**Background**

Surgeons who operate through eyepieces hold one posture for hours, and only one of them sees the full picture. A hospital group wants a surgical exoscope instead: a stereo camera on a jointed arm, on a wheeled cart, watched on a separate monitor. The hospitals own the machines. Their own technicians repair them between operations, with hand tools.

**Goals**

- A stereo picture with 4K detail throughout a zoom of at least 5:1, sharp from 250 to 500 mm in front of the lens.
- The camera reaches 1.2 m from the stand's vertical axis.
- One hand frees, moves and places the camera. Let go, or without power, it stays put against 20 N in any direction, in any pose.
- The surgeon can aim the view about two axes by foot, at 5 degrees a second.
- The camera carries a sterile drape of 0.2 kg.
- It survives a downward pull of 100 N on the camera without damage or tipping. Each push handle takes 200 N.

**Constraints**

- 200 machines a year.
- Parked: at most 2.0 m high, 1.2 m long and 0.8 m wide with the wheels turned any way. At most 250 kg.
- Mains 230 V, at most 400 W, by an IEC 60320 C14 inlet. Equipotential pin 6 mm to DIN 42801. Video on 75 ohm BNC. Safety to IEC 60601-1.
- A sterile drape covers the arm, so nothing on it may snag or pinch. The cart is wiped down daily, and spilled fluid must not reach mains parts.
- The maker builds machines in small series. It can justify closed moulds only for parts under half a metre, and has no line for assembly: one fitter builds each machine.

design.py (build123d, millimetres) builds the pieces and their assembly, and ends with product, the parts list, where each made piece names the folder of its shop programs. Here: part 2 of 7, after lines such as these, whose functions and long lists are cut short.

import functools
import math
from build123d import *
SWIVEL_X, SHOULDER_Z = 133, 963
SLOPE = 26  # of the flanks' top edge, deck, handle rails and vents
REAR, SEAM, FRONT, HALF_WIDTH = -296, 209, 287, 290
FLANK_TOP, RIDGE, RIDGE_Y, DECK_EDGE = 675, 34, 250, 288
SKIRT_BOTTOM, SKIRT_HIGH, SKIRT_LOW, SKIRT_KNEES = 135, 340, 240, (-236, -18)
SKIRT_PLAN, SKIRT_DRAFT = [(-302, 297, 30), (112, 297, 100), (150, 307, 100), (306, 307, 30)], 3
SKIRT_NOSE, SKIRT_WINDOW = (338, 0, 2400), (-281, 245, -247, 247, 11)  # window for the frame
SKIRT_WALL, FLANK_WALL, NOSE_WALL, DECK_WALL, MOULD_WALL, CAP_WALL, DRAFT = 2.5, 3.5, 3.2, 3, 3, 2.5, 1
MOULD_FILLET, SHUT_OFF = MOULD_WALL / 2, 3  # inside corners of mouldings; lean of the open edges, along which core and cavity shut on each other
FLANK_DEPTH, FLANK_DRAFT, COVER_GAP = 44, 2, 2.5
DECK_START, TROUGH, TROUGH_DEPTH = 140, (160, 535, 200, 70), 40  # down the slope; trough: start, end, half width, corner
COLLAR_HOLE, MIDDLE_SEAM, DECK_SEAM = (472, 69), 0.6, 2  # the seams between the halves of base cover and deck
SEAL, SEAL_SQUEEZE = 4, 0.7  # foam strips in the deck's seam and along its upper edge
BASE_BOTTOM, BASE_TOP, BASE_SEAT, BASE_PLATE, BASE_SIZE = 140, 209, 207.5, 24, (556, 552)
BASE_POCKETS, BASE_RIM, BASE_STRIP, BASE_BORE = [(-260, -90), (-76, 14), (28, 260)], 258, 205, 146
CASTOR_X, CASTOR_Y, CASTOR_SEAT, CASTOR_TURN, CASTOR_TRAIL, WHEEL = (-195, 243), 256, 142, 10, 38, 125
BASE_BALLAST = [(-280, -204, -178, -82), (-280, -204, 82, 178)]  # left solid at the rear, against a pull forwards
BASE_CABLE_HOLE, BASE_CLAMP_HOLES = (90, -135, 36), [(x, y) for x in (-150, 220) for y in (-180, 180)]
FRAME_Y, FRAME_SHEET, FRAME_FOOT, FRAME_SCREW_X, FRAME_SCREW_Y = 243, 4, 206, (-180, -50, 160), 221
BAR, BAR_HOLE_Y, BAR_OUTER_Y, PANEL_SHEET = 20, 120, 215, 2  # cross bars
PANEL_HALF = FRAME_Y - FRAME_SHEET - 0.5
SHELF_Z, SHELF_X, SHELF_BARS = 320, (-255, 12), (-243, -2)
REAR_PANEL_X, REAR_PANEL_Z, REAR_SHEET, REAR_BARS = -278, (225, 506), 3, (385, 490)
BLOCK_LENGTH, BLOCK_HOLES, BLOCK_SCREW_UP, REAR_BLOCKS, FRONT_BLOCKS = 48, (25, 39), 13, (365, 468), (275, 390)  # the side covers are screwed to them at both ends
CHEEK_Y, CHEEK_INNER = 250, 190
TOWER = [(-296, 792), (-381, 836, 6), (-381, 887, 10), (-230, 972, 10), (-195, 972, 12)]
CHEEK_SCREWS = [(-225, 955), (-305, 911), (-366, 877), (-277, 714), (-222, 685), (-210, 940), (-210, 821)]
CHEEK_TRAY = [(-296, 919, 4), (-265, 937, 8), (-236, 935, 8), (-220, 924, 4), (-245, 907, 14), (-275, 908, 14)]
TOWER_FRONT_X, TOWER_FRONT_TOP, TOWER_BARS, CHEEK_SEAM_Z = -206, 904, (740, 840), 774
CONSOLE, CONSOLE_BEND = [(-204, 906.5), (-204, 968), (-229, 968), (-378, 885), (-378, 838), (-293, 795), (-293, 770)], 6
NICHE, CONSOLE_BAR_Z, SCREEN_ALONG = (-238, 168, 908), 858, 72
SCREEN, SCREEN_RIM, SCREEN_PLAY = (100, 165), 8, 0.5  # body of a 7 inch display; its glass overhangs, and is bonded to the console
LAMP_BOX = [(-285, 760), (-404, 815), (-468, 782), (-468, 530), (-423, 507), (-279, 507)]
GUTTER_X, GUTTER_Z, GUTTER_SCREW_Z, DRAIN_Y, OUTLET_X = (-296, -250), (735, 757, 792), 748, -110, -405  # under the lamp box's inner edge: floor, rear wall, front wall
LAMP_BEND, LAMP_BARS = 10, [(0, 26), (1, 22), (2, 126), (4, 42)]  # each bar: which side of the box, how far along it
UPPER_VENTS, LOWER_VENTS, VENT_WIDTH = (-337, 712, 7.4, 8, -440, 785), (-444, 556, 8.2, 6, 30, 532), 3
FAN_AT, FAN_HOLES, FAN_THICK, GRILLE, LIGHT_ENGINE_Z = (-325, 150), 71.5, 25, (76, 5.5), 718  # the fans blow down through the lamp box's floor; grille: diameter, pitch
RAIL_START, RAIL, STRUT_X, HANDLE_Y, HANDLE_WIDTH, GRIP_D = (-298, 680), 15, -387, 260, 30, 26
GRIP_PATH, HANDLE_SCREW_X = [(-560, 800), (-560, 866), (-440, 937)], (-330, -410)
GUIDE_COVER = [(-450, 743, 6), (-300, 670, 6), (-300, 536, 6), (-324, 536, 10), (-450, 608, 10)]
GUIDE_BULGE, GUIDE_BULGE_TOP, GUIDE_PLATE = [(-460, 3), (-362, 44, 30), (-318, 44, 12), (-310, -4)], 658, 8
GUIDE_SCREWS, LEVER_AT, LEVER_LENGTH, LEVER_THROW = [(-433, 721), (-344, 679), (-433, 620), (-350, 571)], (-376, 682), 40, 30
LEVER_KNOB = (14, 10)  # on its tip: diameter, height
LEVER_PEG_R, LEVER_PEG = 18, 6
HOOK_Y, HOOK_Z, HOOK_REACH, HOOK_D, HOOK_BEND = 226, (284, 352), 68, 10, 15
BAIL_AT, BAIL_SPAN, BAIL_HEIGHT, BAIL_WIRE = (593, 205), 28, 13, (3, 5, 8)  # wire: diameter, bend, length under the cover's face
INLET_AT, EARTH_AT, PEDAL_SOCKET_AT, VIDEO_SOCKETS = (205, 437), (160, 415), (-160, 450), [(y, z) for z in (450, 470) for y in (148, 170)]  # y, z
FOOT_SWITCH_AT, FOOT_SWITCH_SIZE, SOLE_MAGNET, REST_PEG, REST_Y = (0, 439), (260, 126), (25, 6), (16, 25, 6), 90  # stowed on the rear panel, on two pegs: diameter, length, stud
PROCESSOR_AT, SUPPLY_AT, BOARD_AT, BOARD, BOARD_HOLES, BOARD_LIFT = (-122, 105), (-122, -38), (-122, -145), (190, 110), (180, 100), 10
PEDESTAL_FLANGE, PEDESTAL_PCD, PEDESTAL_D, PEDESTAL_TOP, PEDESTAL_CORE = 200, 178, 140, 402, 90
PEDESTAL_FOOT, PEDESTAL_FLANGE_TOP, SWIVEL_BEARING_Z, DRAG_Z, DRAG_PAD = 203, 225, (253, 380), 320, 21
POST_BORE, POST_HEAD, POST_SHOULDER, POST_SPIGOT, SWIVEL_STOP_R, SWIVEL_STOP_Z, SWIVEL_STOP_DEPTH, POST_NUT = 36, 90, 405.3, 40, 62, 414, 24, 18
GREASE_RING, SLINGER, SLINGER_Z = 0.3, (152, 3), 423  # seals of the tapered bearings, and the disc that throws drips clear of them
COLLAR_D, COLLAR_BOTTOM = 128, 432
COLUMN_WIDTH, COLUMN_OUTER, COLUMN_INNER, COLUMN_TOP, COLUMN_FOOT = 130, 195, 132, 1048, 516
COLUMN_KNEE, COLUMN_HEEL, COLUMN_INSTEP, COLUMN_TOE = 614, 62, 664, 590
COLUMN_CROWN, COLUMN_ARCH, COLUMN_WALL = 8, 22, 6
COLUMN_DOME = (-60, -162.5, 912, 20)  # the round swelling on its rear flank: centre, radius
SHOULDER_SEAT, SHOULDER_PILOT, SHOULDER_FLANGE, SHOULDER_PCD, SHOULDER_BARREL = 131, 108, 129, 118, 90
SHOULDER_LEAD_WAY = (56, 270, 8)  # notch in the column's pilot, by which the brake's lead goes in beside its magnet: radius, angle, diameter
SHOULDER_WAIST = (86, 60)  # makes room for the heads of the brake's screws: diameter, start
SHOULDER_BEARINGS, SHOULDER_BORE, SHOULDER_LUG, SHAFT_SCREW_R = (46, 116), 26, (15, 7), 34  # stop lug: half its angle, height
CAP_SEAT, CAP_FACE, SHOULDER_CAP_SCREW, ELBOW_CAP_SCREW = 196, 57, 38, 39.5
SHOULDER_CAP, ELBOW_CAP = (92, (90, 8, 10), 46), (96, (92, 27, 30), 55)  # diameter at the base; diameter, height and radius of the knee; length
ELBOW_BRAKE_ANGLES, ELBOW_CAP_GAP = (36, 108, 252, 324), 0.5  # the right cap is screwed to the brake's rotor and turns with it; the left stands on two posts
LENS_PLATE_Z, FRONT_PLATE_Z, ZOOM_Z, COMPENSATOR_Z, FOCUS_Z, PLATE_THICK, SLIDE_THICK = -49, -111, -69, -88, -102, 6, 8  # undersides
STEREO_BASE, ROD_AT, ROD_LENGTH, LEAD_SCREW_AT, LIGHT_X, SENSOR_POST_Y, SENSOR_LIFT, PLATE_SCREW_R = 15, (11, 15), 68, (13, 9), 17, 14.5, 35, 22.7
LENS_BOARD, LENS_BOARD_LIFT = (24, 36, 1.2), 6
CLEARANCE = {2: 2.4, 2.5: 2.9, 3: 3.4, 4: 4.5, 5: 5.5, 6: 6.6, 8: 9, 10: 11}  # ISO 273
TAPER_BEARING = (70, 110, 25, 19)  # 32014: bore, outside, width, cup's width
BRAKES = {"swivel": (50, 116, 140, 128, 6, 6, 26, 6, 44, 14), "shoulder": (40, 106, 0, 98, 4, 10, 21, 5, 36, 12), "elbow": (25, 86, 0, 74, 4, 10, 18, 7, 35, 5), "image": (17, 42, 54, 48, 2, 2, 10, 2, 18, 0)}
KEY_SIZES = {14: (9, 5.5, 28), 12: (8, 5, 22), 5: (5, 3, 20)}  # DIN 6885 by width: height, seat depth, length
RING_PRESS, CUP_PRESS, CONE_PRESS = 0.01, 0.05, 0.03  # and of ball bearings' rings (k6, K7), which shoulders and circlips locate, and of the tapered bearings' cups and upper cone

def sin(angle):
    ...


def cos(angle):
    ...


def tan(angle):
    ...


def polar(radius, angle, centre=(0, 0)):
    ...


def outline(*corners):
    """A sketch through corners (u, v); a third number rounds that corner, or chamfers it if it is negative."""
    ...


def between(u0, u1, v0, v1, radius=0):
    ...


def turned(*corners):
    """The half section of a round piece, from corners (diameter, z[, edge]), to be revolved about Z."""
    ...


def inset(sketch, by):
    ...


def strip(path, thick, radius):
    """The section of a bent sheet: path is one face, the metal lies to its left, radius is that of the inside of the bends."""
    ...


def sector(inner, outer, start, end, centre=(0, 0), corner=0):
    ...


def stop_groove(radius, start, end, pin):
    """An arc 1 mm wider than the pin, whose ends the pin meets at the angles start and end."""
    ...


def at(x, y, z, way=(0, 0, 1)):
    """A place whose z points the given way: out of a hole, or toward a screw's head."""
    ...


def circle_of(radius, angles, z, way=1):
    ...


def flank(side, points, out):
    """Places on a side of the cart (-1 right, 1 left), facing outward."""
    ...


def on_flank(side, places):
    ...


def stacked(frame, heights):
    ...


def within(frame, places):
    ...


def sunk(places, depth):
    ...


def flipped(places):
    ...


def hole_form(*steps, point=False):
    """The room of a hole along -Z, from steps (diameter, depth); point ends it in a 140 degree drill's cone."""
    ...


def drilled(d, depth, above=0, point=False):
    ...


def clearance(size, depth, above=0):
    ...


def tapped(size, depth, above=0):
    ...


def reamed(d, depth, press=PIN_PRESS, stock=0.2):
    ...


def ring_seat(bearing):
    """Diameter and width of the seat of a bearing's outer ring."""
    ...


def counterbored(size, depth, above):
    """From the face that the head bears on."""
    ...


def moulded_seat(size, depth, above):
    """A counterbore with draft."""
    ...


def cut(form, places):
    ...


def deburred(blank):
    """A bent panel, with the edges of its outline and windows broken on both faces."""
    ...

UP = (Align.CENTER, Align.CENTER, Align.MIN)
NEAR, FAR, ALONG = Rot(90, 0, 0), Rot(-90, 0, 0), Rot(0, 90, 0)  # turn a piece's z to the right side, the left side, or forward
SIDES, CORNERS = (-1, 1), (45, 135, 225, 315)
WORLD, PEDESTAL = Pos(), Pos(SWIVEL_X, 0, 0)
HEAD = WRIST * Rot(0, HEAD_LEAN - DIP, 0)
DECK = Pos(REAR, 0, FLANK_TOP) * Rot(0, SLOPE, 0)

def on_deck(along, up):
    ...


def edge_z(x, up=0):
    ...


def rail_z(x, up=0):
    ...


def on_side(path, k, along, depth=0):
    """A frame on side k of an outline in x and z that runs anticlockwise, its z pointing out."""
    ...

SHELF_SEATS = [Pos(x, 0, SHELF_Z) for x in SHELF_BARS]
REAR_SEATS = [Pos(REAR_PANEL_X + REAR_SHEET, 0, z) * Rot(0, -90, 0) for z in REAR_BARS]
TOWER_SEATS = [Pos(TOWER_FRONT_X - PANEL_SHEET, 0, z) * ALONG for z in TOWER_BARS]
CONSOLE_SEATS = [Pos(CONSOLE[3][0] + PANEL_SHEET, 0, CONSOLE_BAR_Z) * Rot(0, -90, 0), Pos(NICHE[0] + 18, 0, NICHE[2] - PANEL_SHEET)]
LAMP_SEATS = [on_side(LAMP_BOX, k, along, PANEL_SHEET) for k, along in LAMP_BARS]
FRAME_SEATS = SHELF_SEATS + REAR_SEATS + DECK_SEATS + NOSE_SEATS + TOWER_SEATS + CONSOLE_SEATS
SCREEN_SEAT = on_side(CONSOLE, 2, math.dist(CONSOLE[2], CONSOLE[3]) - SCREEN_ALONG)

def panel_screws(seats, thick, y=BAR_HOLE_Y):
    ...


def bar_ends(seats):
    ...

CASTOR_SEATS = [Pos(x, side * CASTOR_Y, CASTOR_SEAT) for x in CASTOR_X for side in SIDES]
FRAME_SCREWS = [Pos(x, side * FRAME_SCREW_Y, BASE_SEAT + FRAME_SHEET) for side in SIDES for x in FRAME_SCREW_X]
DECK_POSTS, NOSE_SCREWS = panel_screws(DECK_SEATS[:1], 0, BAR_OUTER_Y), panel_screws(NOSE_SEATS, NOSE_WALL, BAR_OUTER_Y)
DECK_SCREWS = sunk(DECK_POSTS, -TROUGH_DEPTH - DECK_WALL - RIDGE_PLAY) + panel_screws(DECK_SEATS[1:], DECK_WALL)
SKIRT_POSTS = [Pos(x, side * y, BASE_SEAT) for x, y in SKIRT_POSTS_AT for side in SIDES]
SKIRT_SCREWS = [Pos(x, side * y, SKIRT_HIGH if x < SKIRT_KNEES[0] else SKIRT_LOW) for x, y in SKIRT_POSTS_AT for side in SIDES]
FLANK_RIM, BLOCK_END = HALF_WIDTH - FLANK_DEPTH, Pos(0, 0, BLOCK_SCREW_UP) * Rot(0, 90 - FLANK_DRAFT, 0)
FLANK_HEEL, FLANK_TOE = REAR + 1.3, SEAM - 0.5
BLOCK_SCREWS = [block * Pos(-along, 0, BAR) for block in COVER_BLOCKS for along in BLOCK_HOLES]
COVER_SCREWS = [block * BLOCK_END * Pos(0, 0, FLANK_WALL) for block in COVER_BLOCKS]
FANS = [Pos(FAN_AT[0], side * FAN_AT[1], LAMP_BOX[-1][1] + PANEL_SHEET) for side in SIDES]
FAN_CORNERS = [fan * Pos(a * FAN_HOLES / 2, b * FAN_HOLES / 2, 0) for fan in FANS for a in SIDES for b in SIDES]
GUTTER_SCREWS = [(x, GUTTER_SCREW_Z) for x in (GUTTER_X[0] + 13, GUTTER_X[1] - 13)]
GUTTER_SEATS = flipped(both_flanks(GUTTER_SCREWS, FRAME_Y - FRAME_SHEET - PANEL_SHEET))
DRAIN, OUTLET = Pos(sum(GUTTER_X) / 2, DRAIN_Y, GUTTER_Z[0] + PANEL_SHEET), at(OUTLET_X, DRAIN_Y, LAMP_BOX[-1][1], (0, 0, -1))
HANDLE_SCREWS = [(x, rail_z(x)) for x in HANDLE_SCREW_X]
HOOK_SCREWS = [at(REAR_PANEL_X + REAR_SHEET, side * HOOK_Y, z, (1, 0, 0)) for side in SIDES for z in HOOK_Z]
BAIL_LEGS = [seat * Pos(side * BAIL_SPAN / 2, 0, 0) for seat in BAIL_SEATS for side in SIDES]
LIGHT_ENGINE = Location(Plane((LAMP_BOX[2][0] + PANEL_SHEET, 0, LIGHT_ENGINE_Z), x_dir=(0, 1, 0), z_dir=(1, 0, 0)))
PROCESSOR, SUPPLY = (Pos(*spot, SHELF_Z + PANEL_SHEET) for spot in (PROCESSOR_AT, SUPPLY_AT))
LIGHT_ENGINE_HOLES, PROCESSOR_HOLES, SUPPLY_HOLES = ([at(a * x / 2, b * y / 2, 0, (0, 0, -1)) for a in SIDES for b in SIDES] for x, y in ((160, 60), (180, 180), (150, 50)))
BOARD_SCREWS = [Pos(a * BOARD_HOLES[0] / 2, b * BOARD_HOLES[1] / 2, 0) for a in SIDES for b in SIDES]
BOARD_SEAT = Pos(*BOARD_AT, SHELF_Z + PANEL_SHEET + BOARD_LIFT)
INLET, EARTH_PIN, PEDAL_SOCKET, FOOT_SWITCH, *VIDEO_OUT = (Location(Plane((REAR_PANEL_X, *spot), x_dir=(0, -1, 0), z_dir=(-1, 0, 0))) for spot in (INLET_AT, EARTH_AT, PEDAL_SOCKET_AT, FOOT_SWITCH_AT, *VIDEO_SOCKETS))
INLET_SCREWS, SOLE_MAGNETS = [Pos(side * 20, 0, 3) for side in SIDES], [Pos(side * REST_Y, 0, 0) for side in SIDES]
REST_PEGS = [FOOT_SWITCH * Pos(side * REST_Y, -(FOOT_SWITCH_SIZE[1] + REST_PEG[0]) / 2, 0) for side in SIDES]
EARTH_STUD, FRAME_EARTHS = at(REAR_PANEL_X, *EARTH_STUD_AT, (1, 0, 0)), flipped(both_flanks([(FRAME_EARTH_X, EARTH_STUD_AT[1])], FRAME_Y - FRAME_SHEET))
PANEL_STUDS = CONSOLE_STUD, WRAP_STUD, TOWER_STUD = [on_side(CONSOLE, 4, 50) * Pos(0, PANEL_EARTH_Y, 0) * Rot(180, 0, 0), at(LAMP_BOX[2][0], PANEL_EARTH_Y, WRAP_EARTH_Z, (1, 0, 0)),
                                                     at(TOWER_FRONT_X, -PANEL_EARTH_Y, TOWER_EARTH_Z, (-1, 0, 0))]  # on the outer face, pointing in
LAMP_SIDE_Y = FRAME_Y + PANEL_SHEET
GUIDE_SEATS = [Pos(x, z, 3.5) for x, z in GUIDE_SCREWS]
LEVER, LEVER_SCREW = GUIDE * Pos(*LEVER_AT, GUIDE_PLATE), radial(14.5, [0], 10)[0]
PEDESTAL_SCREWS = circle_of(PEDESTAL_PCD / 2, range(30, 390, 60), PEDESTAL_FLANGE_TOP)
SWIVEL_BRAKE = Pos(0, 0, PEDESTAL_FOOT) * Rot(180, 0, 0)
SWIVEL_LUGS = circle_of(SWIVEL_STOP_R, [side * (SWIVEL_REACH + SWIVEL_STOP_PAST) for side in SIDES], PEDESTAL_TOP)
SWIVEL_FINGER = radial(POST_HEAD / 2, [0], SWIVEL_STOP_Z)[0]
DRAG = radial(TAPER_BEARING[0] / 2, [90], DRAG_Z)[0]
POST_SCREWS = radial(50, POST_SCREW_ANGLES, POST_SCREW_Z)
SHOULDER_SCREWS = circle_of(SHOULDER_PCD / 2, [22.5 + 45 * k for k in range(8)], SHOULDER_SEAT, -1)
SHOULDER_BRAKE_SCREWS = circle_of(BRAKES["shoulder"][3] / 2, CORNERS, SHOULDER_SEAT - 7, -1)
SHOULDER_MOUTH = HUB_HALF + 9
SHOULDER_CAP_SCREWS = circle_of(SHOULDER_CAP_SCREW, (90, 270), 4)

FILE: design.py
LENS_PLATE, PLATE_TOP, SPREADER, FRONT_PLATE = stacked(HEAD, (LENS_PLATE_Z, LENS_PLATE_Z + PLATE_THICK, LENS_PLATE_Z + PLATE_THICK + SENSOR_LIFT, FRONT_PLATE_Z))
LENS_BOARD_SEAT = SPREADER * Pos(0, 0, 2 + LENS_BOARD_LIFT)


def brake_screws(kind, z=0):
    return circle_of(BRAKES[kind][3] / 2, CORNERS, z)


def back_holes(kind):
    """Of a brake without a flange; the elbow's leave out the fork's stop slot."""
    return circle_of(BRAKES[kind][3] / 2, ELBOW_BRAKE_ANGLES if kind == "elbow" else CORNERS, 0, -1)


def key_seat(kind):
    """In the brake's frame: the middle of the key, on the shaft's skin."""
    bore, *_, length, width = BRAKES[kind]
    return Location(Plane((bore / 2, 0, length - KEY_SIZES[width][2] / 2 - 3), x_dir=(0, 0, 1), z_dir=(1, 0, 0)))


def key_outline(kind, brake):
    """The elbow's key slides in after its brake, so that seat runs out at the shaft's end."""
    width, run_out = BRAKES[kind][-1], 8 * (kind == "elbow")
    with BuildSketch(Plane(brake * key_seat(kind))) as seat:
        with Locations((run_out / 2, 0)):
            SlotOverall(KEY_SIZES[width][2] + run_out, width)
    return seat.sketch


def cut_key_seat(kind, brake):
    extrude(key_outline(kind, brake), KEY_SIZES[BRAKES[kind][-1]][1], both=True, mode=Mode.SUBTRACT)


# ================================================================ cart
@functools.cache
def base_casting():
    """A ribbed slab that is also the cart's ballast"""
    with BuildPart() as base:
        with BuildSketch(Plane.XY.offset(BASE_TOP)):
            RectangleRounded(*BASE_SIZE, 30)
        extrude(amount=BASE_BOTTOM - BASE_TOP, taper=1.5)
        with BuildSketch(mode=Mode.PRIVATE) as pockets:
            for x0, x1 in BASE_POCKETS:
                add(between(x0, x1, -BASE_RIM, BASE_RIM))
            for side in SIDES:
                add(between(-280, CASTOR_X[0] + 30, side * (CASTOR_Y - 30), side * 280), mode=Mode.SUBTRACT)
                add(between(CASTOR_X[1] - 30, 280, side * (CASTOR_Y - 30), side * 280), mode=Mode.SUBTRACT)
            for lump in BASE_BALLAST:
                add(between(*lump), mode=Mode.SUBTRACT)
            fillet(pockets.vertices(), 14)
        extrude(Plane.XY.offset(BASE_BOTTOM) * pockets.sketch, BASE_TOP - BASE_PLATE - BASE_BOTTOM, mode=Mode.SUBTRACT)
        draft([face for face in base.faces() if abs(face.normal_at().Z) < 0.001], Plane.XY.offset(BASE_BOTTOM), -2)
        fillet(base.edges().filter_by_position(Axis.Z, BASE_TOP - BASE_PLATE - 0.1, BASE_TOP - BASE_PLATE + 0.1).filter_by(Plane.XY), 6)
    return base.part


def top_seats():
    """Of the frame, the pedestal and the base cover's posts."""
    with BuildSketch(Plane.XY.offset(BASE_SEAT)) as seats:
        for side in SIDES:
            add(between(-300, 300, side * BASE_STRIP, side * 300))
        with Locations((SWIVEL_X, 0)):
            Circle(PEDESTAL_FLANGE / 2 + 2)
        add(between(BASE_STRIP, 300, -60, 60))
    return seats.sketch


def bottom_seats():
    """Of the castors."""
    with BuildSketch(Plane.XY.offset(CASTOR_SEAT)) as seats:
        with Locations(*[(seat.position.X, seat.position.Y) for seat in CASTOR_SEATS]):
            Circle(25)
    return seats.sketch


@functools.cache
def make_base():
    with BuildPart() as base:
        add(base_casting())
        extrude(top_seats(), 5, mode=Mode.SUBTRACT)
        extrude(bottom_seats(), -5, mode=Mode.SUBTRACT)
        cut(drilled(BASE_BORE, 30), [Pos(SWIVEL_X, 0, BASE_TOP)])
        cut(drilled(BASE_CABLE_HOLE[2], 30), [Pos(*BASE_CABLE_HOLE[:2], BASE_TOP)])
        cut(clearance(8, 80), [Pos(*spot, BASE_TOP) for spot in BASE_CLAMP_HOLES])  # to hold it on the mill
        cut(drilled(10, 30), sunk(within(PEDESTAL, PEDESTAL_SCREWS), PEDESTAL_FLANGE_TOP - BASE_TOP))
        cut(tapped(8, 16), sunk(FRAME_SCREWS, FRAME_SHEET))
        cut(tapped(4, 10), SKIRT_POSTS)
        cut(tapped(12, 26), flipped(CASTOR_SEATS))
    return base.part


def frame_section(side):
    path = [(side * FRAME_FOOT, BASE_SEAT), (side * FRAME_Y, BASE_SEAT), (side * FRAME_Y, TOWER[-1][1])]
    return path[::side]


@functools.cache
def frame_side(side):
    """One of the two plates that carry tower, lamp box and covers"""
    top = RIDGE - 5.5
    with BuildPart() as plate:
        extrude(Plane.YZ * strip(frame_section(side), FRAME_SHEET, FRAME_SHEET), 500, both=True)
        edge = [(REAR_PANEL_X, 200), (200, 200), (200, 320, 20), (246, 350, 20), (246, edge_z(246, top), 6), (-203, edge_z(-203, top), 30), (-203, 964, 8), (-229, 964, 8), (-375, 882, 6), (-375, 842, 4), (-285, 796, 6)]
        box = [(x, z, LAMP_BEND + PANEL_SHEET) for x, z in LAMP_BOX[1:-1]]
        extrude(Plane.XZ * outline(*edge, (*LAMP_BOX[0], 6), *box, (REAR_PANEL_X, LAMP_BOX[-1][1], 2)), 300, both=True, mode=Mode.INTERSECT)
        with BuildSketch(Plane.XZ):  # windows for air and service
            add(outline((-205, 345, 20), (100, 345, 20), (100, 438, 20), (-205, 583, 20)))
            add(outline((-420, 758, 5), (-396, 792, 5), (-335, 758, 5), (-335, 717, 5)))
            add(outline((-450, 606, 5), (-450, 530, 10), (-318, 530, 4)))
            if side < 0:
                with Locations(LEVER_AT):
                    Circle(15)
        extrude(amount=300, both=True, mode=Mode.SUBTRACT)
        cut(clearance(8, FRAME_SHEET), on_flank(side, FRAME_SCREWS))
        cut(clearance(5, FRAME_SHEET), flank(side, bar_ends(FRAME_SEATS + LAMP_SEATS), FRAME_Y))
        cut(clearance(6, FRAME_SHEET), flank(side, HANDLE_SCREWS, FRAME_Y))
        cut(drilled(4, FRAME_SHEET), flank(side, CHEEK_SCREWS + GUTTER_SCREWS + GUIDE_SCREWS * (side < 0), FRAME_Y) + on_flank(side, sunk(BLOCK_SCREWS, BAR) + FRAME_EARTHS))  # tapped M4
    return plate.part


def make_right_frame():
    return frame_side(-1)


def make_left_frame():
    return frame_side(1)


@functools.cache
def make_cross_bar():
    half = FRAME_Y - FRAME_SHEET
    with BuildPart() as bar:
        extrude(Plane.XZ * between(-BAR / 2, BAR / 2, -BAR, 0), half, both=True)
        cut(tapped(5, 14), [at(0, side * half, -BAR / 2, (0, side, 0)) for side in SIDES])
        cut(tapped(4, 11), panel_screws([Pos()], 0) + panel_screws([Pos()], 0, BAR_OUTER_Y))
    return bar.part


def make_shelf():
    with BuildPart() as shelf:
        extrude(Plane.XY.offset(SHELF_Z) * between(*SHELF_X, -210, 210, 6), PANEL_SHEET)
        cut(clearance(4, PANEL_SHEET), panel_screws(SHELF_SEATS, PANEL_SHEET) + flipped(within(PROCESSOR, PROCESSOR_HOLES) + within(SUPPLY, SUPPLY_HOLES)))
        cut(clearance(3, PANEL_SHEET), sunk(within(BOARD_SEAT, BOARD_SCREWS), BOARD_LIFT))
    return shelf.part


def make_rear_panel():
    with BuildPart() as panel:
        extrude(Plane.YZ.offset(REAR_PANEL_X) * between(-PANEL_HALF, PANEL_HALF, *REAR_PANEL_Z, 3), REAR_SHEET)
        with BuildSketch(Plane.YZ.offset(REAR_PANEL_X)):
            with Locations(INLET_AT):
                RectangleRounded(27.5, 47.5, 2)  # IEC 60320 C14 inlet with switch and fuse
            with Locations(*[(y, 361) for y in range(-180, 181, 9) if abs(abs(y) - REST_Y) > 10]):
                SlotOverall(22, VENT_WIDTH, rotation=90)  # vents
        extrude(amount=REAR_SHEET, mode=Mode.SUBTRACT)
        cut(clearance(4, REAR_SHEET), panel_screws(REAR_SEATS, REAR_SHEET))
        cut(clearance(5, REAR_SHEET), HOOK_SCREWS)
        cut(drilled(3, REAR_SHEET), sunk(within(INLET, INLET_SCREWS), 3))  # tapped M3
        cut(drilled(4, REAR_SHEET), REST_PEGS)  # tapped M4
        for d, places in ((5, flipped([EARTH_STUD])), (6.6, [EARTH_PIN]), (16.2, [PEDAL_SOCKET]), (12.2, VIDEO_OUT)):
            cut(drilled(d, REAR_SHEET), places)
    return panel.part


def skirt_skin(wall=0, past=0):
    """The base cover's outside, or the room a wall's thickness inside it; past carries it on beyond the rim."""
    plan = outline(*[(x, -y, r) for x, y, r in SKIRT_PLAN], SKIRT_NOSE, *SKIRT_PLAN[::-1])
    side = outline((-400, 0), (400, 0), (400, SKIRT_LOW), (SKIRT_KNEES[1], SKIRT_LOW, 50), (SKIRT_KNEES[0], SKIRT_HIGH, 30), (-400, SKIRT_HIGH))
    with BuildPart() as skin:
        extrude(Plane.XY.offset(SKIRT_BOTTOM - past) * inset(plan, wall - past * tan(SKIRT_DRAFT)), SKIRT_HIGH, taper=SKIRT_DRAFT)
        extrude(Plane.XZ * inset(side, wall), 400, both=True, mode=Mode.INTERSECT)
        tops = [face for face in skin.faces() if face.normal_at().Z > 0.5]
        rim = [edge for face in tops for edge in face.edges() if sum(any(edge.is_same(e) for e in other.edges()) for other in tops) == 1]
        fillet(rim, 6 - wall)
    return skin.part


def skirt_half(side):
    """The base cover comes off in two halves, with the frame in place"""
    with BuildPart() as cover:
        add(skirt_skin())
        add(skirt_skin(SKIRT_WALL, 1), mode=Mode.SUBTRACT)
        extrude(Plane.XY.offset(SKIRT_LOW - 10) * between(*SKIRT_WINDOW), 120, mode=Mode.SUBTRACT)
        extrude(between(-400, 400, side * MIDDLE_SEAM / 2, side * 400), 400, both=True, mode=Mode.INTERSECT)
        cut(clearance(4, SKIRT_WALL), on_flank(side, SKIRT_SCREWS))
        cut(drilled(HOOK_D + 2, 30), on_flank(side, flipped(sunk(HOOK_SCREWS[::2], 30))))
    return cover.part


def make_right_base_cover():
    return skirt_half(-1)


def make_left_base_cover():
    return skirt_half(1)


def flank_skin(side, wall=0, past=0):
    """A side cover, standing on its rim, with x and height as its own x and y."""
    low, high, lean = SKIRT_LOW + COVER_GAP, SKIRT_HIGH + COVER_GAP, tan(FLANK_DRAFT)
    edge = outline((REAR, high, 10), (SKIRT_KNEES[0], high, 32), (SKIRT_KNEES[1], low, 48), (FLANK_TOE, low, 10), (FLANK_TOE, edge_z(FLANK_TOE), 10), (REAR, FLANK_TOP, 10))
    heel = outline((FLANK_HEEL - 20 * lean, -20), (400, -20), (400, FLANK_DEPTH + 1), (FLANK_HEEL + (FLANK_DEPTH + 1) * lean, FLANK_DEPTH + 1, 24))
    with BuildPart() as skin:
        extrude(Plane.XY.offset(-past) * inset(edge, wall - past * lean), FLANK_DEPTH - wall + past, taper=FLANK_DRAFT)
        fillet(skin.faces().sort_by(Axis.Z)[-1].edges(), 6 - wall)
        extrude(Plane.XZ * inset(heel, wall), 700, both=True, mode=Mode.INTERSECT)
        if side > 0:
            mirror(about=Plane.XY, mode=Mode.REPLACE)
    return skin.part


def cover_seat(side):
    return Pos(0, side * FLANK_RIM, 0) * NEAR


def side_cover(side):
    """Comes off for service: two screws at the back, two behind the front cover."""
    with BuildPart() as cover:
        add(flank_skin(side))
        add(flank_skin(side, FLANK_WALL, 1), mode=Mode.SUBTRACT)
        cut(clearance(4, FLANK_WALL + 1, 1), within(cover_seat(side).inverse(), on_flank(side, COVER_SCREWS)))
    return cover.part


def make_right_cover():
    return side_cover(-1)


def make_left_cover():
    return side_cover(1)


@functools.cache
def make_cover_block():
    """Lies on the frame, and its end leans like the side cover's wall"""
    end = [((BLOCK_SCREW_UP - z) * tan(FLANK_DRAFT), z) for z in (0, BAR)]
    with BuildPart() as block:
        extrude(Plane.XZ * outline((-BLOCK_LENGTH, 0), *end, (-BLOCK_LENGTH, BAR)), BAR / 2, both=True)
        cut(clearance(4, BAR), [Pos(-along, 0, BAR) for along in BLOCK_HOLES])
        cut(tapped(4, 11), [BLOCK_END])
    return block.part


def deck_section(bottom):
    lean = (DECK_EDGE - RIDGE_Y) / (RIDGE - 1)
    return outline((-DECK_EDGE - lean * (1 - bottom), bottom), (DECK_EDGE + lean * (1 - bottom), bottom), (RIDGE_Y, RIDGE, 14), (-RIDGE_Y, RIDGE, 14))


def nose_skin(wall=0, past=0):
    plan = outline((100, -HALF_WIDTH - 3), (FRONT - 6, -HALF_WIDTH + 3, 40), (FRONT + 3, 0, 2000), (FRONT - 6, HALF_WIDTH - 3, 40), (100, HALF_WIDTH + 3))
    low = SKIRT_LOW + COVER_GAP
    with BuildPart() as skin:
        extrude(inset(plan, min(wall, 3)), 700)  # drawn deepest, and thinner
        extrude(Plane(DECK * Location(Plane.YZ)) * inset(deck_section(-500), wall), 900, mode=Mode.INTERSECT)
        extrude(Plane.XZ * outline((SEAM - past, low + wall - past * tan(2)), (SEAM + 100, low + wall + 100 * tan(2)), (SEAM + 100, 700), (SEAM - past, 700)), 400, both=True, mode=Mode.INTERSECT)
        walls = [face for face in skin.faces() if abs(face.normal_at().Z) < 0.01 and face.center().X > SEAM]
        fillet([edge for face in walls for edge in face.edges() if abs(edge.tangent_at(0.5).Z) < 0.99], 7 - wall)
    return skin.part


def make_front_cover():
    with BuildPart() as cover:
        add(nose_skin())
        add(nose_skin(NOSE_WALL, 1), mode=Mode.SUBTRACT)
        cut(clearance(4, NOSE_WALL + 1), NOSE_SCREWS)
        cut(clearance(3, NOSE_WALL + 1), BAIL_LEGS)
    return cover.part


DECK_END = (SEAM - 1 - REAR - sin(SLOPE)) / cos(SLOPE)


def trough(wall=0):
    """The room that the column's foot swings in; with wall, the deck's underside there."""
    start, end, half, corner = TROUGH
    reach = corner + wall * tan(22.5)
    section = outline((0, RIDGE - TROUGH_DEPTH - wall), (reach - TROUGH_DEPTH, RIDGE - TROUGH_DEPTH - wall, 12 + wall), (reach, RIDGE - wall, 12 - wall), (reach + 7, RIDGE - wall), (reach + 7, RIDGE + 5), (0, RIDGE + 5))
    x0, x1, y = start + corner, end - corner, half - corner
    with BuildPart() as room:
        extrude(Plane.XY.offset(RIDGE - TROUGH_DEPTH - wall) * between(x0, x1, -y, y), TROUGH_DEPTH + wall + 5)
        for angle, spot, length in ((0, (x1, y), 2 * y), (90, (x0, y), x1 - x0), (180, (x0, -y), 2 * y), (270, (x1, -y), x1 - x0)):
            face = Pos(*spot, 0) * Rot(0, 0, angle) * (Plane.XZ * section)
            extrude(face, length)
            revolve(face, Axis((*spot, 0), (0, 0, 1)), 90)
    return room.part


def deck_skin(wall=0, past=0):
    """The deck as formed, down to a floor under the trough."""
    with BuildPart() as skin:
        extrude(Plane.YZ * inset(deck_section(RIDGE - TROUGH_DEPTH - DECK_WALL - past - wall), wall), 700)
        extrude(Plane.XY.offset(RIDGE + 1) * between(DECK_START - past, DECK_END + past, -400, 400), -60, taper=-2 * bool(past), mode=Mode.INTERSECT)
        add(trough(wall), mode=Mode.SUBTRACT)
    return skin.part


def deck_trim():
    """What the router leaves of the deck, seen square to it."""
    short = DECK_END - (RIDGE - 1) * tan(SLOPE)
    with BuildSketch() as trim:
        add(outline((DECK_START, -DECK_EDGE), (DECK_END, -DECK_EDGE), (short, -RIDGE_Y), (short, RIDGE_Y), (DECK_END, DECK_EDGE), (DECK_START, DECK_EDGE)))
        with Locations((COLLAR_HOLE[0], 0)):
            Circle(COLLAR_HOLE[1], mode=Mode.SUBTRACT)
        add(between(COLLAR_HOLE[0], DECK_END, -28, 28), mode=Mode.SUBTRACT)
    return trim.sketch


def deck_half(side):
    """The deck comes off in two halves, with the column in place"""
    with BuildPart() as deck:
        add(deck_skin())
        add(deck_skin(DECK_WALL, 1), mode=Mode.SUBTRACT)
        extrude(deck_trim(), 50, both=True, mode=Mode.INTERSECT)
        extrude(between(0, 600, side * DECK_SEAM / 2, side * (DECK_EDGE - 3)), 50, both=True, mode=Mode.INTERSECT)
        cut(clearance(4, DECK_WALL), within(DECK.inverse(), on_flank(side, DECK_SCREWS)))
    return deck.part


def make_right_deck():
    return deck_half(-1)


def make_left_deck():
    return deck_half(1)


def make_deck_seal():
    """Stuck to the right half, and squeezed by the left; drawn as it lies."""
    with BuildPart() as seal:
        add(deck_skin())
        add(deck_skin(DECK_WALL, 1), mode=Mode.SUBTRACT)
        extrude(between(0, COLLAR_HOLE[0] - COLLAR_HOLE[1], -DECK_SEAM / 2, DECK_SEAM / 2 + SEAL_SQUEEZE), 50, both=True, mode=Mode.INTERSECT)
    return seal.part


def make_tower_seal():
    """Stuck to the tower's foot; the deck's upper edge squeezes it."""
    with BuildPart() as seal:
        extrude(Plane.XZ * between(DECK_START - SEAL + 1.5 * SEAL_SQUEEZE, DECK_START + 1.5 * SEAL_SQUEEZE, RIDGE - 4, RIDGE - 4 + SEAL), CHEEK_INNER - 1, both=True)
    return seal.part

def cheek_skin(wall=0):
    """The right side of the tower, which flares at its foot into the deck's bevel; with wall, the room inside it, open below, toward the deck and at the back."""
    front, end, low, heel = TOWER[-1][0], DECK_START - 0.3, 2.5, REAR + wall / 2
    rim, depth = Plane.XZ.offset(CHEEK_INNER), DECK_EDGE - CHEEK_INNER + 10
    edge = rim * inset(outline((REAR, edge_z(REAR, low)), *TOWER, (front, edge_z(front, RIDGE), 40), on_deck(end, RIDGE), on_deck(end, low)), wall)
    foot, lean = DECK_EDGE - 3, (DECK_EDGE - 3 - RIDGE_Y) / (RIDGE - 4)
    bevel = outline((-100, -26), (-foot - 30 * lean, -26), (-RIDGE_Y + 8 * lean, RIDGE + 8), (-100, RIDGE + 8))
    with BuildPart() as tower:
        extrude(edge, CHEEK_Y - CHEEK_INNER - wall, taper=DRAFT)
        fillet([e for e in tower.faces().sort_by(Axis.Y)[0].edges() if e.center().Z > TOWER[1][1] + 5 or e.center().X > front - wall - 2 and e.center().Z > edge_z(e.center().X, 25)], MOULD_FILLET + MOULD_WALL - wall)
    with BuildPart() as skin:
        extrude(edge, depth, taper=DRAFT)
        if wall:  # the foot is open
            extrude(rim * outline((heel, edge_z(heel, -10)), (heel, edge_z(heel, 20)), on_deck(end - 30, RIDGE - wall - 1), on_deck(end + 10, RIDGE - 1), on_deck(end + 10, -10)), depth, taper=SHUT_OFF)
        extrude(Plane(DECK * Location(Plane.YZ)).offset(-60) * inset(bevel, wall), end + 90, mode=Mode.INTERSECT)
        add(tower.part)
        if wall:  # the frame passes out at the back
            extrude(rim * between(REAR - 10, REAR + 10, FLANK_TOP - 15, TOWER[0][1] - 4), CHEEK_Y - CHEEK_INNER - wall, taper=SHUT_OFF)
    return skin.part


def cheek_slot():
    """In the front edge."""
    with BuildSketch(Plane.YZ.offset(TOWER[-1][0] - 6)) as slot:
        with Locations((-CHEEK_Y + 12, 878)):
            SlotOverall(46, 7, rotation=90)
    return slot.sketch


@functools.cache
def cheek(side):
    with BuildPart() as shell:
        add(cheek_skin())
        add(cheek_skin(MOULD_WALL), mode=Mode.SUBTRACT)
        with Locations(*flank(-1, CHEEK_SCREWS, FRAME_Y)):
            Cone(6, 6.5, CHEEK_Y - FRAME_Y - 2, align=UP)
        extrude(Plane.XZ.offset(CHEEK_Y) * outline(*CHEEK_TRAY), -1.2, mode=Mode.SUBTRACT)
        with BuildSketch(Plane.XZ.offset(CHEEK_Y)):  # slot along the tray's upper edge
            with Locations((-279, 924)):
                SlotOverall(34, 4, rotation=30)
        extrude(amount=-MOULD_WALL, mode=Mode.SUBTRACT)
        extrude(cheek_slot(), 8, mode=Mode.SUBTRACT)
        extrude(Plane.XZ.offset(CHEEK_INNER) * between(TOWER[-1][0] - 1, TOWER[-1][0] + 3, CHEEK_SEAM_Z - 0.5, CHEEK_SEAM_Z + 0.5), CHEEK_Y - CHEEK_INNER, taper=-DRAFT, mode=Mode.SUBTRACT)  # seam across the front edge
        cut(counterbored(4, 6, 4), flank(-1, CHEEK_SCREWS, CHEEK_Y - 2.5))
        if side > 0:
            mirror(about=Plane.XZ, mode=Mode.REPLACE)
    return shell.part


def make_right_cheek():
    return cheek(-1)


def make_left_cheek():
    return cheek(1)


TOWER_FRONT = [on_deck(DECK_START + 4, RIDGE - 4), (TOWER_FRONT_X, edge_z(TOWER_FRONT_X, RIDGE - 4)), (TOWER_FRONT_X, TOWER_FRONT_TOP)]
TOWER_FRONT_BEND = 45


@functools.cache
def tower_front_blank():
    with BuildPart() as panel:
        extrude(Plane.XZ * strip(TOWER_FRONT, PANEL_SHEET, TOWER_FRONT_BEND), CHEEK_INNER - 1, both=True)
        cut(clearance(4, PANEL_SHEET), panel_screws(TOWER_SEATS, PANEL_SHEET))
        cut(drilled(4, PANEL_SHEET), flipped([TOWER_STUD]))
    return panel.part


def make_tower_front():
    return deburred(tower_front_blank())


def screen_outline(rim=0):
    return between(*[side * (length / 2 + rim) for length in SCREEN for side in SIDES], 1.5 + rim)


@functools.cache
def console_blank():
    """The tower's head, with the screen in its slope; the front of its top is cut out for the niche."""
    back, half, floor = NICHE
    start = on_side(CONSOLE, 2, (CONSOLE[2][0] - back) * math.dist(CONSOLE[2], CONSOLE[3]) / (CONSOLE[2][0] - CONSOLE[3][0]))
    with BuildPart() as console:
        extrude(Plane.XZ * strip(CONSOLE, PANEL_SHEET, CONSOLE_BEND), CHEEK_INNER - 1, both=True)
        extrude(Plane(start) * between(0, 60, -half, half, 2), 80, both=True, mode=Mode.SUBTRACT)
        extrude(Plane(SCREEN_SEAT) * screen_outline(SCREEN_PLAY), -PANEL_SHEET, mode=Mode.SUBTRACT)
        cut(clearance(4, PANEL_SHEET), panel_screws(CONSOLE_SEATS[:1], PANEL_SHEET))
        cut(drilled(4, PANEL_SHEET), flipped([CONSOLE_STUD]))
    return console.part


def make_console():
    return deburred(console_blank())


def niche_sections():
    """Along the cart, floor and back; across it, floor and ends."""
    back, half, floor = NICHE
    (x0, top), (x1, low) = CONSOLE[2:4]
    under = top + (back - PANEL_SHEET - x0) * (top - low) / (x0 - x1) - PANEL_SHEET - 0.4
    return [(CONSOLE[0][0] - PANEL_SHEET - 0.1, floor), (back, floor), (back, under)], [(half, top), (half, floor), (-half, floor), (-half, top)]


@functools.cache
def niche_blank():
    """A tray, welded into the console; its corners are welded shut, and the beads are not drawn"""
    (front, _), (back, floor), _ = (sections := niche_sections())[0]
    inside = outline((front + PANEL_SHEET + 0.1, floor - 10), *[(*corner, CONSOLE_BEND + PANEL_SHEET) for corner in CONSOLE[1:3]], CONSOLE[3])
    with BuildPart() as niche:
        extrude(Plane.YZ.offset(back + PANEL_SHEET + 1) * strip(sections[1], PANEL_SHEET, PANEL_SHEET), front - back)
        extrude(Plane.XZ * inset(inside, PANEL_SHEET + 0.1), 200, both=True, mode=Mode.INTERSECT)
        extrude(Plane.XZ * strip(sections[0], PANEL_SHEET, PANEL_SHEET), NICHE[1] - PANEL_SHEET - 1, both=True)
        cut(clearance(4, PANEL_SHEET), panel_screws(CONSOLE_SEATS[1:], PANEL_SHEET))
    return niche.part


def make_niche():
    return deburred(niche_blank())


@functools.cache
def lamp_box_wrap_blank():
    with BuildPart() as wrap:
        extrude(Plane.XZ * strip(LAMP_BOX, PANEL_SHEET, LAMP_BEND), PANEL_HALF, both=True)
        cut(clearance(4, PANEL_SHEET), panel_screws(LAMP_SEATS, PANEL_SHEET) + sunk(within(LIGHT_ENGINE, LIGHT_ENGINE_HOLES), -PANEL_SHEET) + FAN_CORNERS)
        cut(drilled(4, PANEL_SHEET), flipped([WRAP_STUD]))
        cut(drilled(12.2, PANEL_SHEET), [OUTLET])
        with BuildSketch(*FANS):
            for across in (GRILLE[1] * k for k in range(-6, 7)):
                with Locations((0, across)):
                    SlotOverall(round(math.sqrt(GRILLE[0] ** 2 - 4 * across ** 2)), VENT_WIDTH)
        extrude(amount=-PANEL_SHEET, mode=Mode.SUBTRACT)
    return wrap.part


def make_lamp_box_wrap():
    return deburred(lamp_box_wrap_blank())


def gutter_sections():
    """Along the cart, floor and walls; across it, floor and ends."""
    (rear, front), (floor, low, high), half = GUTTER_X, GUTTER_Z, FRAME_Y - FRAME_SHEET
    return [(rear, low), (rear, floor), (front, floor), (front, high)], [(-half, low), (-half, floor), (half, floor), (half, low)]


def make_gutter():
    """Catches what runs off the lamp box's top under console and cheeks, and keeps it from the mains parts and the boards; a hose drains it to the floor. Its corners are welded shut"""
    along, across = gutter_sections()
    with BuildPart() as gutter:
        extrude(Plane.XZ * strip(along, PANEL_SHEET, PANEL_SHEET), across[-1][0] - 2 * PANEL_SHEET, both=True)
        extrude(Plane.YZ.offset(sum(GUTTER_X) / 2) * strip(across, PANEL_SHEET, PANEL_SHEET), (GUTTER_X[1] - GUTTER_X[0]) / 2 - 2 * PANEL_SHEET, both=True)
        cut(clearance(4, PANEL_SHEET), GUTTER_SEATS)
        cut(drilled(12.2, PANEL_SHEET), [DRAIN])
    return gutter.part


def vent_lines():
    front, low, pitch, count, rear, top = UPPER_VENTS
    upper = [((front, z), (x := max(rear, front - (top - z) / tan(SLOPE)), z + (front - x) * tan(SLOPE))) for z in (low + pitch * k for k in range(count))]
    rear, low, pitch, count, angle, bottom = LOWER_VENTS
    return upper + [((rear, z), (rear + (z - bottom) / tan(angle), bottom)) for z in (low + pitch * k for k in range(count))]


def lamp_box_side(side):
    with BuildPart() as panel:
        with BuildSketch(Plane.XZ.offset(-side * FRAME_Y)):
            add(outline(LAMP_BOX[0], *[(x, z, LAMP_BEND + PANEL_SHEET) for x, z in LAMP_BOX[1:-1]], (LAMP_BOX[0][0], LAMP_BOX[-1][1])))
            for start, end in vent_lines():
                SlotCenterPoint(tuple((Vector(start) + Vector(end)) / 2)[:2], end, VENT_WIDTH, mode=Mode.SUBTRACT)
            if side < 0:
                with Locations(LEVER_AT):
                    Circle(15, mode=Mode.SUBTRACT)
        extrude(amount=-side * PANEL_SHEET)
        cut(clearance(5, PANEL_SHEET), flank(side, bar_ends(LAMP_SEATS), LAMP_SIDE_Y))
        cut(clearance(6, PANEL_SHEET), flank(side, HANDLE_SCREWS, LAMP_SIDE_Y))
        if side < 0:
            cut(clearance(4, PANEL_SHEET), flank(side, GUIDE_SCREWS, LAMP_SIDE_Y))
    return panel.part


def make_right_lamp_panel():
    return lamp_box_side(-1)


def make_left_lamp_panel():
    return lamp_box_side(1)


def guide_skin(wall=0):
    """A low plate and the bulge on it; every corner is rounded, so that the wall stays even through it."""
    edge, bulge = outline(*GUIDE_COVER), outline(*GUIDE_BULGE, (GUIDE_BULGE[0][0], GUIDE_BULGE[-1][1]))
    rounding, top = MOULD_FILLET + MOULD_WALL - wall, GUIDE_BULGE_TOP - wall
    with BuildPart() as hump:
        with BuildSketch() as foot:
            add(inset(edge, wall + 0.5))
            add(between(-500, -250, top, 800), mode=Mode.SUBTRACT)
            fillet(foot.vertices().group_by(Axis.Y)[-1].sort_by(Axis.X)[0], GUIDE_COVER[-1][2] - wall)
        extrude(amount=50, taper=DRAFT)
        extrude(Plane.XZ.offset(-GUIDE_BULGE_TOP - 5) * inset(bulge, wall), 200, mode=Mode.INTERSECT)
        fillet(hump.faces().sort_by(Axis.Z)[-1].edges().filter_by(Axis.X), rounding)
    with BuildPart() as skin:
        extrude(inset(edge, wall), GUIDE_PLATE - wall, taper=DRAFT)
        fillet(skin.faces().sort_by(Axis.Z)[-1].edges(), rounding)
        add(hump.part)
        fillet(skin.edges().filter_by(Axis.X).filter_by_position(Axis.Y, top - 1, top).sort_by(SortBy.LENGTH)[-1], MOULD_FILLET + wall)
    return skin.part


def make_guide_cover():
    """The dark housing on the lamp box's side; it carries the lock lever."""
    with BuildPart() as cover:
        add(guide_skin())
        with BuildPart(mode=Mode.SUBTRACT):  # the room inside, round four bosses
            add(guide_skin(MOULD_WALL))
            with Locations(*GUIDE_SCREWS):
                Cone(6, 6 + 50 * tan(DRAFT), 50, align=UP, mode=Mode.SUBTRACT)
        cut(moulded_seat(4, 4, 50), GUIDE_SEATS)
        cut(drilled(10.2, MOULD_WALL), [Pos(*LEVER_AT, GUIDE_PLATE)])
        extrude(Pos(*LEVER_AT, GUIDE_PLATE) * stop_groove(LEVER_PEG_R, 180 - LEVER_THROW, 180, LEVER_PEG), -MOULD_WALL, mode=Mode.SUBTRACT)
    return cover.part


def lever_knob():
    d, height = LEVER_KNOB
    with BuildPart() as knob:
        revolve(turned((0, -2), (d, -2), (d, height + 1, 3), (0, height + 1)), Axis.Z)
    return knob.part


def make_lock_lever():
    with BuildPart() as lever:
        with BuildSketch(Plane.XY.offset(1)):
            Circle(15)
            with Locations((-LEVER_LENGTH, 0)):
                Circle(10)
            make_hull()
        extrude(amount=17)
        fillet(lever.faces().sort_by(Axis.Z)[-1].edges(), 4)
        add(Pos(-LEVER_LENGTH, 0, 17) * lever_knob())
        cut(drilled(17, 6), flipped([Pos()]))  # room for the switch's nut
        extrude(flatted(6.3, 1.65), 14, mode=Mode.SUBTRACT)
        cut(hole_form((4, -1), (4, 7), (CLEARANCE[3], 7), (CLEARANCE[3], 14)), [LEVER_SCREW])  # heat-set insert for the set screw
        add(Pos(-LEVER_PEG_R, 0, 1) * drilled(LEVER_PEG, MOULD_WALL + 0.7))  # stops in the cover's slot, and spares the switch
    return lever.part


def flatted(d, flat):
    """A round section with one flat, that far from its middle."""
    with BuildSketch() as section:
        Circle(d / 2)
        add(between(flat, d, -d, d), mode=Mode.SUBTRACT)
    return section.sketch


@functools.cache
def handle_casting():
    """Rail and strut are flat bars with draft, the grip between them is round; x and height are its own x and y."""
    rear, front, half = GRIP_PATH[0][0] - GRIP_D / 2, RAIL_START[0], RAIL / 2
    peak, knee = (-459, 943), (STRUT_X + 5.5, 900)
    lean = (peak[1] - knee[1]) / (knee[0] - peak[0])
    bars = outline((front, rail_z(front, -half), 2), (front, rail_z(front, half), 2), (STRUT_X + 5.5, rail_z(STRUT_X + 5.5, half), 3), (*knee, 14), (*peak, 3), (peak[0] - 11, peak[1] - 6.5, 3),
                   (STRUT_X - 5.5, peak[1] - 6.5 - lean * (STRUT_X + 5.5 - peak[0]), 4), (STRUT_X - 5.5, rail_z(STRUT_X - 5.5, half), 3), (rear, rail_z(rear, half), 2), (rear, rail_z(rear, -half), 3))
    with BuildPart() as handle:
        with BuildLine() as path:
            FilletPolyline(*GRIP_PATH, radius=35)
        with BuildSketch(Plane((*GRIP_PATH[0], 0), z_dir=(0, 1, 0))):
            Circle(GRIP_D / 2 - 0.5)
        sweep(path=path.line)
        envelope = outline((rear - 20, rail_z(rear - 20)), (STRUT_X, rail_z(STRUT_X)), (knee[0], knee[1] - 7), (peak[0] - 60, peak[1] - 7 + 60 * lean), (rear - 20, peak[1]))
        extrude(envelope, 20, both=True, mode=Mode.INTERSECT)
        extrude(bars, HANDLE_WIDTH / 2, both=True, taper=2)
    return handle.part


def handle(side):
    with BuildPart() as piece:
        add(handle_casting())
        cut(tapped(6, 16), [at(x, z, side * HANDLE_WIDTH / 2, (0, 0, side)) for x, z in HANDLE_SCREWS])
    return piece.part


def make_right_handle():
    return handle(-1)


def make_left_handle():
    return handle(1)


def staple(span, height, d, radius, below=0):
    with BuildPart() as rod:
        with BuildLine(Plane.XZ) as path:
            FilletPolyline((-span / 2, -below), (-span / 2, height), (span / 2, height), (span / 2, -below), radius=radius)
        with BuildSketch(Plane.XY.offset(-below)):
            with Locations((-span / 2, 0)):
                Circle(d / 2)
        sweep(path=path.line)
    return rod.part


@functools.cache
def make_cord_hook():
    span = HOOK_Z[1] - HOOK_Z[0]
    with BuildPart() as hook:
        add(staple(span, HOOK_REACH, HOOK_D, HOOK_BEND))
        cut(tapped(5, 12), [at(side * span / 2, 0, 0, (0, 0, -1)) for side in SIDES])
    return hook.part


@functools.cache
def make_bail():
    """A wire loop with M3 ends, for the drape's ties."""
    return staple(BAIL_SPAN, BAIL_HEIGHT, *BAIL_WIRE)


def board(size, thick, holes, d, corner=2):
    with BuildPart() as card:
        with BuildSketch():
            RectangleRounded(*size, corner)
            with Locations(*[(hole.position.X, hole.position.Y) for hole in holes]):
                Circle(d / 2, mode=Mode.SUBTRACT)
        extrude(amount=thick)
    return card.part


def make_arm_controller():
    return board(BOARD, 1.6, BOARD_SCREWS, 3.2)


# ================================================================ axis 6 and column
@functools.cache
def pedestal_blank():
    """As turned"""
    outside = TAPER_BEARING[1] - CUP_PRESS
    with BuildPart() as pedestal:
        revolve(turned((outside, PEDESTAL_FOOT, -1), (BASE_BORE - 0.1, PEDESTAL_FOOT, -0.5), (BASE_BORE - 0.1, BASE_SEAT), (PEDESTAL_FLANGE, BASE_SEAT, -1), (PEDESTAL_FLANGE, PEDESTAL_FLANGE_TOP, -1),
                       (PEDESTAL_D, PEDESTAL_FLANGE_TOP, 6), (PEDESTAL_D, PEDESTAL_TOP, -1), (outside, PEDESTAL_TOP, -1), (outside, SWIVEL_BEARING_Z[1]), (PEDESTAL_CORE + 10, SWIVEL_BEARING_Z[1]),
                       (PEDESTAL_CORE + 10, SWIVEL_BEARING_Z[0]), (outside, SWIVEL_BEARING_Z[0])), Axis.Z)
    return pedestal.part


def make_pedestal():
    with BuildPart() as pedestal:
        add(pedestal_blank())
        cut(clearance(10, 20), PEDESTAL_SCREWS)
        cut(tapped(6, 14), within(SWIVEL_BRAKE, brake_screws("swivel")))
        cut(reamed(8, SWIVEL_STOP_DEPTH, stock=0.1), SWIVEL_LUGS)
        cut(hole_form((12, -1), (12, 13), (10.25, 13), (10.25, 24)), sunk([DRAG], (TAPER_BEARING[0] - PEDESTAL_D) / 2))
    return pedestal.part


@functools.cache
def post_blank():
    """The hollow shaft of axis 6; M70 x 2 for the nut that slides the lower cone and sets the bearings"""
    seat, tail, top = TAPER_BEARING[0], BRAKES["swivel"][0], COLUMN_FOOT + POST_SPIGOT
    end = PEDESTAL_FOOT - BRAKES["swivel"][8]
    with BuildPart() as post:
        revolve(turned((POST_BORE, end, -1.5), (tail, end, -1), (tail, PEDESTAL_FOOT + 3), (seat, PEDESTAL_FOOT + 3, -1.5), (seat, SWIVEL_BEARING_Z[1] - 2), (seat + CONE_PRESS, SWIVEL_BEARING_Z[1] - 1),
                       (seat + CONE_PRESS, POST_SHOULDER), (POST_HEAD - 6, POST_SHOULDER), (POST_HEAD - 6, POST_SHOULDER + 2), (POST_HEAD, POST_SHOULDER + 2, -0.5),
                       (POST_HEAD, COLUMN_FOOT - 4.2, -0.5), (POST_HEAD - 6, COLUMN_FOOT - 4.2), (POST_HEAD - 6, COLUMN_FOOT, -0.5), (seat - 0.04, COLUMN_FOOT), (seat - 0.04, top, -1), (POST_BORE, top, -1.5)), Axis.Z)
    return post.part


def make_post():
    with BuildPart() as post:
        add(post_blank())
        cut_key_seat("swivel", SWIVEL_BRAKE)
        cut(reamed(10, 18), [SWIVEL_FINGER])
        cut(drilled(10, 22), sunk(POST_SCREWS, 14))  # tapped M10
    return post.part


def make_drag_pad():
    """Disc springs press it on the post, so that the arm doesn't drift on a sloping floor"""
    with BuildPart() as pad:
        revolve(turned((0, 0), (10, 0, -0.5), (10, DRAG_PAD), (5, DRAG_PAD), (5, DRAG_PAD + 3, -0.3), (0, DRAG_PAD + 3)), Axis.Z)
    return pad.part


def make_slinger():
    """Stretched onto the post, under the gap round the collar"""
    with BuildPart() as disc:
        with BuildSketch():
            Circle(SLINGER[0] / 2)
            Circle(POST_HEAD / 2 - 0.5, mode=Mode.SUBTRACT)
        extrude(amount=SLINGER[1])
    return disc.part


def collar_skin(wall=0):
    top = COLUMN_FOOT - 0.2 - (wall + 1) * bool(wall)
    with BuildPart() as skin:
        revolve(turned((0, COLLAR_BOTTOM), (COLLAR_D - 2 * wall + 2 * (top - COLLAR_BOTTOM) * tan(0.6), COLLAR_BOTTOM), (COLLAR_D - 2 * wall, top, 1.5), (0, top)), Axis.Z)
    return skin.part


def make_collar():
    with BuildPart() as collar:
        add(collar_skin())
        add(collar_skin(MOULD_WALL), mode=Mode.SUBTRACT)
        cut(hole_form((POST_HEAD - 5.1, 0), (POST_HEAD - 5.5, 5)), [Pos(0, 0, COLUMN_FOOT)])
    return collar.part


def column_section(x, wall):
    """The column seen along x. Every face is crowned, which also gives the casting its draft."""
    bow = (2 * x / COLUMN_WIDTH) ** 2
    outer, inner, top = -COLUMN_OUTER + COLUMN_CROWN * bow + wall, -COLUMN_INNER - 4 * bow - wall, COLUMN_TOP - COLUMN_ARCH * bow - wall
    under, over = (COLUMN_KNEE - COLUMN_FOOT) / (COLUMN_OUTER - COLUMN_HEEL), (COLUMN_INSTEP - COLUMN_TOE) / COLUMN_INNER
    low = lambda y: COLUMN_KNEE - under * (y + COLUMN_OUTER) + (4 * bow + wall) * math.hypot(1, under)
    high = lambda y: COLUMN_TOE - over * y - (4 * bow + wall) * math.hypot(1, over)
    if not wall:
        return Plane.YZ.offset(x) * outline((outer, top, 10), (outer, low(outer), 40), (-30, low(-30)), (90, low(-30)), (90, high(90)), (inner, high(inner), 12), (inner, top, 10))
    boss, step, toe = -SHOULDER_SEAT - 14 - 2 * bow, COLUMN_FOOT + POST_SPIGOT + 2 * bow, 26 - 8 * bow
    return Plane.YZ.offset(x) * outline((outer, top, 6), (outer, low(outer), 34), (-72, low(-72), 6), (-48, low(-72), 6), (-48, step, 4), (toe, step, 1.5), (toe, high(toe), 1.5),
                                        (inner, high(inner), 18), (inner, SHOULDER_Z - 95, 20), (boss, SHOULDER_Z - 70, 20), (boss, top, 6))


@functools.cache
def column_body(wall=0):
    half = COLUMN_WIDTH / 2 - wall
    with BuildPart() as body:
        loft([column_section(x, wall) for x in (-half, 0, half)])
        if not wall:
            fillet([edge for face in body.faces().filter_by(Plane.YZ) for edge in face.edges() if edge.center().Y < 80 and edge.center().Z > COLUMN_FOOT - 8], 4)
            with BuildSketch(Plane.XY.offset(400)):  # the foot ends round, over the collar
                add(between(-80, 80, 8, 100))
                with Locations((0, -2)):
                    Circle(half + 1, mode=Mode.SUBTRACT)
            extrude(amount=300, mode=Mode.SUBTRACT)
        with Locations(COLUMN_DOME[:3]):
            Sphere(COLUMN_DOME[3] - wall, rotation=(0, 90, 0))
    return body.part


def column_pads(stock=0):
    """Seats of the shoulder housing and of its cap."""
    with BuildPart() as pads:
        with Locations(Pos(0, 0, SHOULDER_Z) * NEAR):
            with Locations((0, 0, SHOULDER_SEAT - stock)):
                Cylinder(SHOULDER_FLANGE / 2 - 1, 12 + stock, align=UP)
            with Locations((0, 0, CAP_SEAT - 12)):
                Cylinder(SHOULDER_CAP[0] / 2, 12 + stock, align=UP)
    return pads.part


COLUMN_WINDOW = 60  # behind the cap


def make_column():
    shoulder = Pos(0, 0, SHOULDER_Z) * NEAR
    with BuildPart() as column:
        add(column_body())
        add(column_pads())
        add(column_body(COLUMN_WALL), mode=Mode.SUBTRACT)
        split(bisect_by=Plane.XY.offset(COLUMN_FOOT))
        cut(hole_form((72, 0), (70, 1), (70, POST_SPIGOT + 3)), [at(0, 0, COLUMN_FOOT, (0, 0, -1))])
        cut(drilled(SHOULDER_PILOT, 20), [shoulder * at(0, 0, SHOULDER_SEAT, (0, 0, -1))])
        cut(drilled(SHOULDER_LEAD_WAY[2], 20), [shoulder * at(*polar(*SHOULDER_LEAD_WAY[:2]), SHOULDER_SEAT, (0, 0, -1))])
        cut(drilled(COLUMN_WINDOW, 20), [shoulder * Pos(0, 0, CAP_SEAT)])
        cut(tapped(5, 10), within(shoulder, SHOULDER_SCREWS))
        cut(drilled(4, 14), sunk(within(shoulder * Pos(0, 0, CAP_SEAT), SHOULDER_CAP_SCREWS), 4))  # tapped M4
        cut(counterbored(10, 18, 20), POST_SCREWS)
    return column.part


# ================================================================ axis 5 and counterweight
@functools.cache
def shoulder_housing_blank():
    """Carries the bearings and the brake of axis 5"""
    outside, width = ring_seat("6910")
    start, end, flange = SHOULDER_MOUTH - SHOULDER_LUG[1], SHOULDER_SEAT + 4, SHOULDER_SEAT - 7
    with BuildPart() as housing:
        revolve(turned((outside, SHOULDER_MOUTH + 0.5), (outside + 1, SHOULDER_MOUTH), (outside + 1, start), (SHOULDER_BARREL, start, -0.5), (SHOULDER_BARREL, SHOULDER_WAIST[1]), (SHOULDER_WAIST[0], SHOULDER_WAIST[1] + 6),
                       (SHOULDER_WAIST[0], flange, 1), (SHOULDER_FLANGE, flange, -1), (SHOULDER_FLANGE, SHOULDER_SEAT, -0.5),
                       (SHOULDER_PILOT - 0.06, SHOULDER_SEAT), (SHOULDER_PILOT - 0.06, end, -0.5), (outside, end, -0.5), (outside, SHOULDER_BEARINGS[1]), (outside - 5, SHOULDER_BEARINGS[1]),
                       (outside - 5, SHOULDER_BEARINGS[0] + width), (outside, SHOULDER_BEARINGS[0] + width)), Axis.Z)
    return housing.part


def round_the_lug():
    """What is milled off the housing's mouth, to leave the stop lug."""
    return sector(SHOULDER_BARREL / 2 - 10, SHOULDER_BARREL / 2 + 1, SHOULDER_LUG[0], 360 - SHOULDER_LUG[0])


def make_shoulder_housing():
    with BuildPart() as housing:
        add(shoulder_housing_blank())
        extrude(Plane.XY.offset(SHOULDER_MOUTH) * round_the_lug(), -SHOULDER_LUG[1], mode=Mode.SUBTRACT)
        cut(clearance(5, 7), sunk(SHOULDER_SCREWS, -7))
        cut(clearance(4, 11), SHOULDER_BRAKE_SCREWS)
    return housing.part
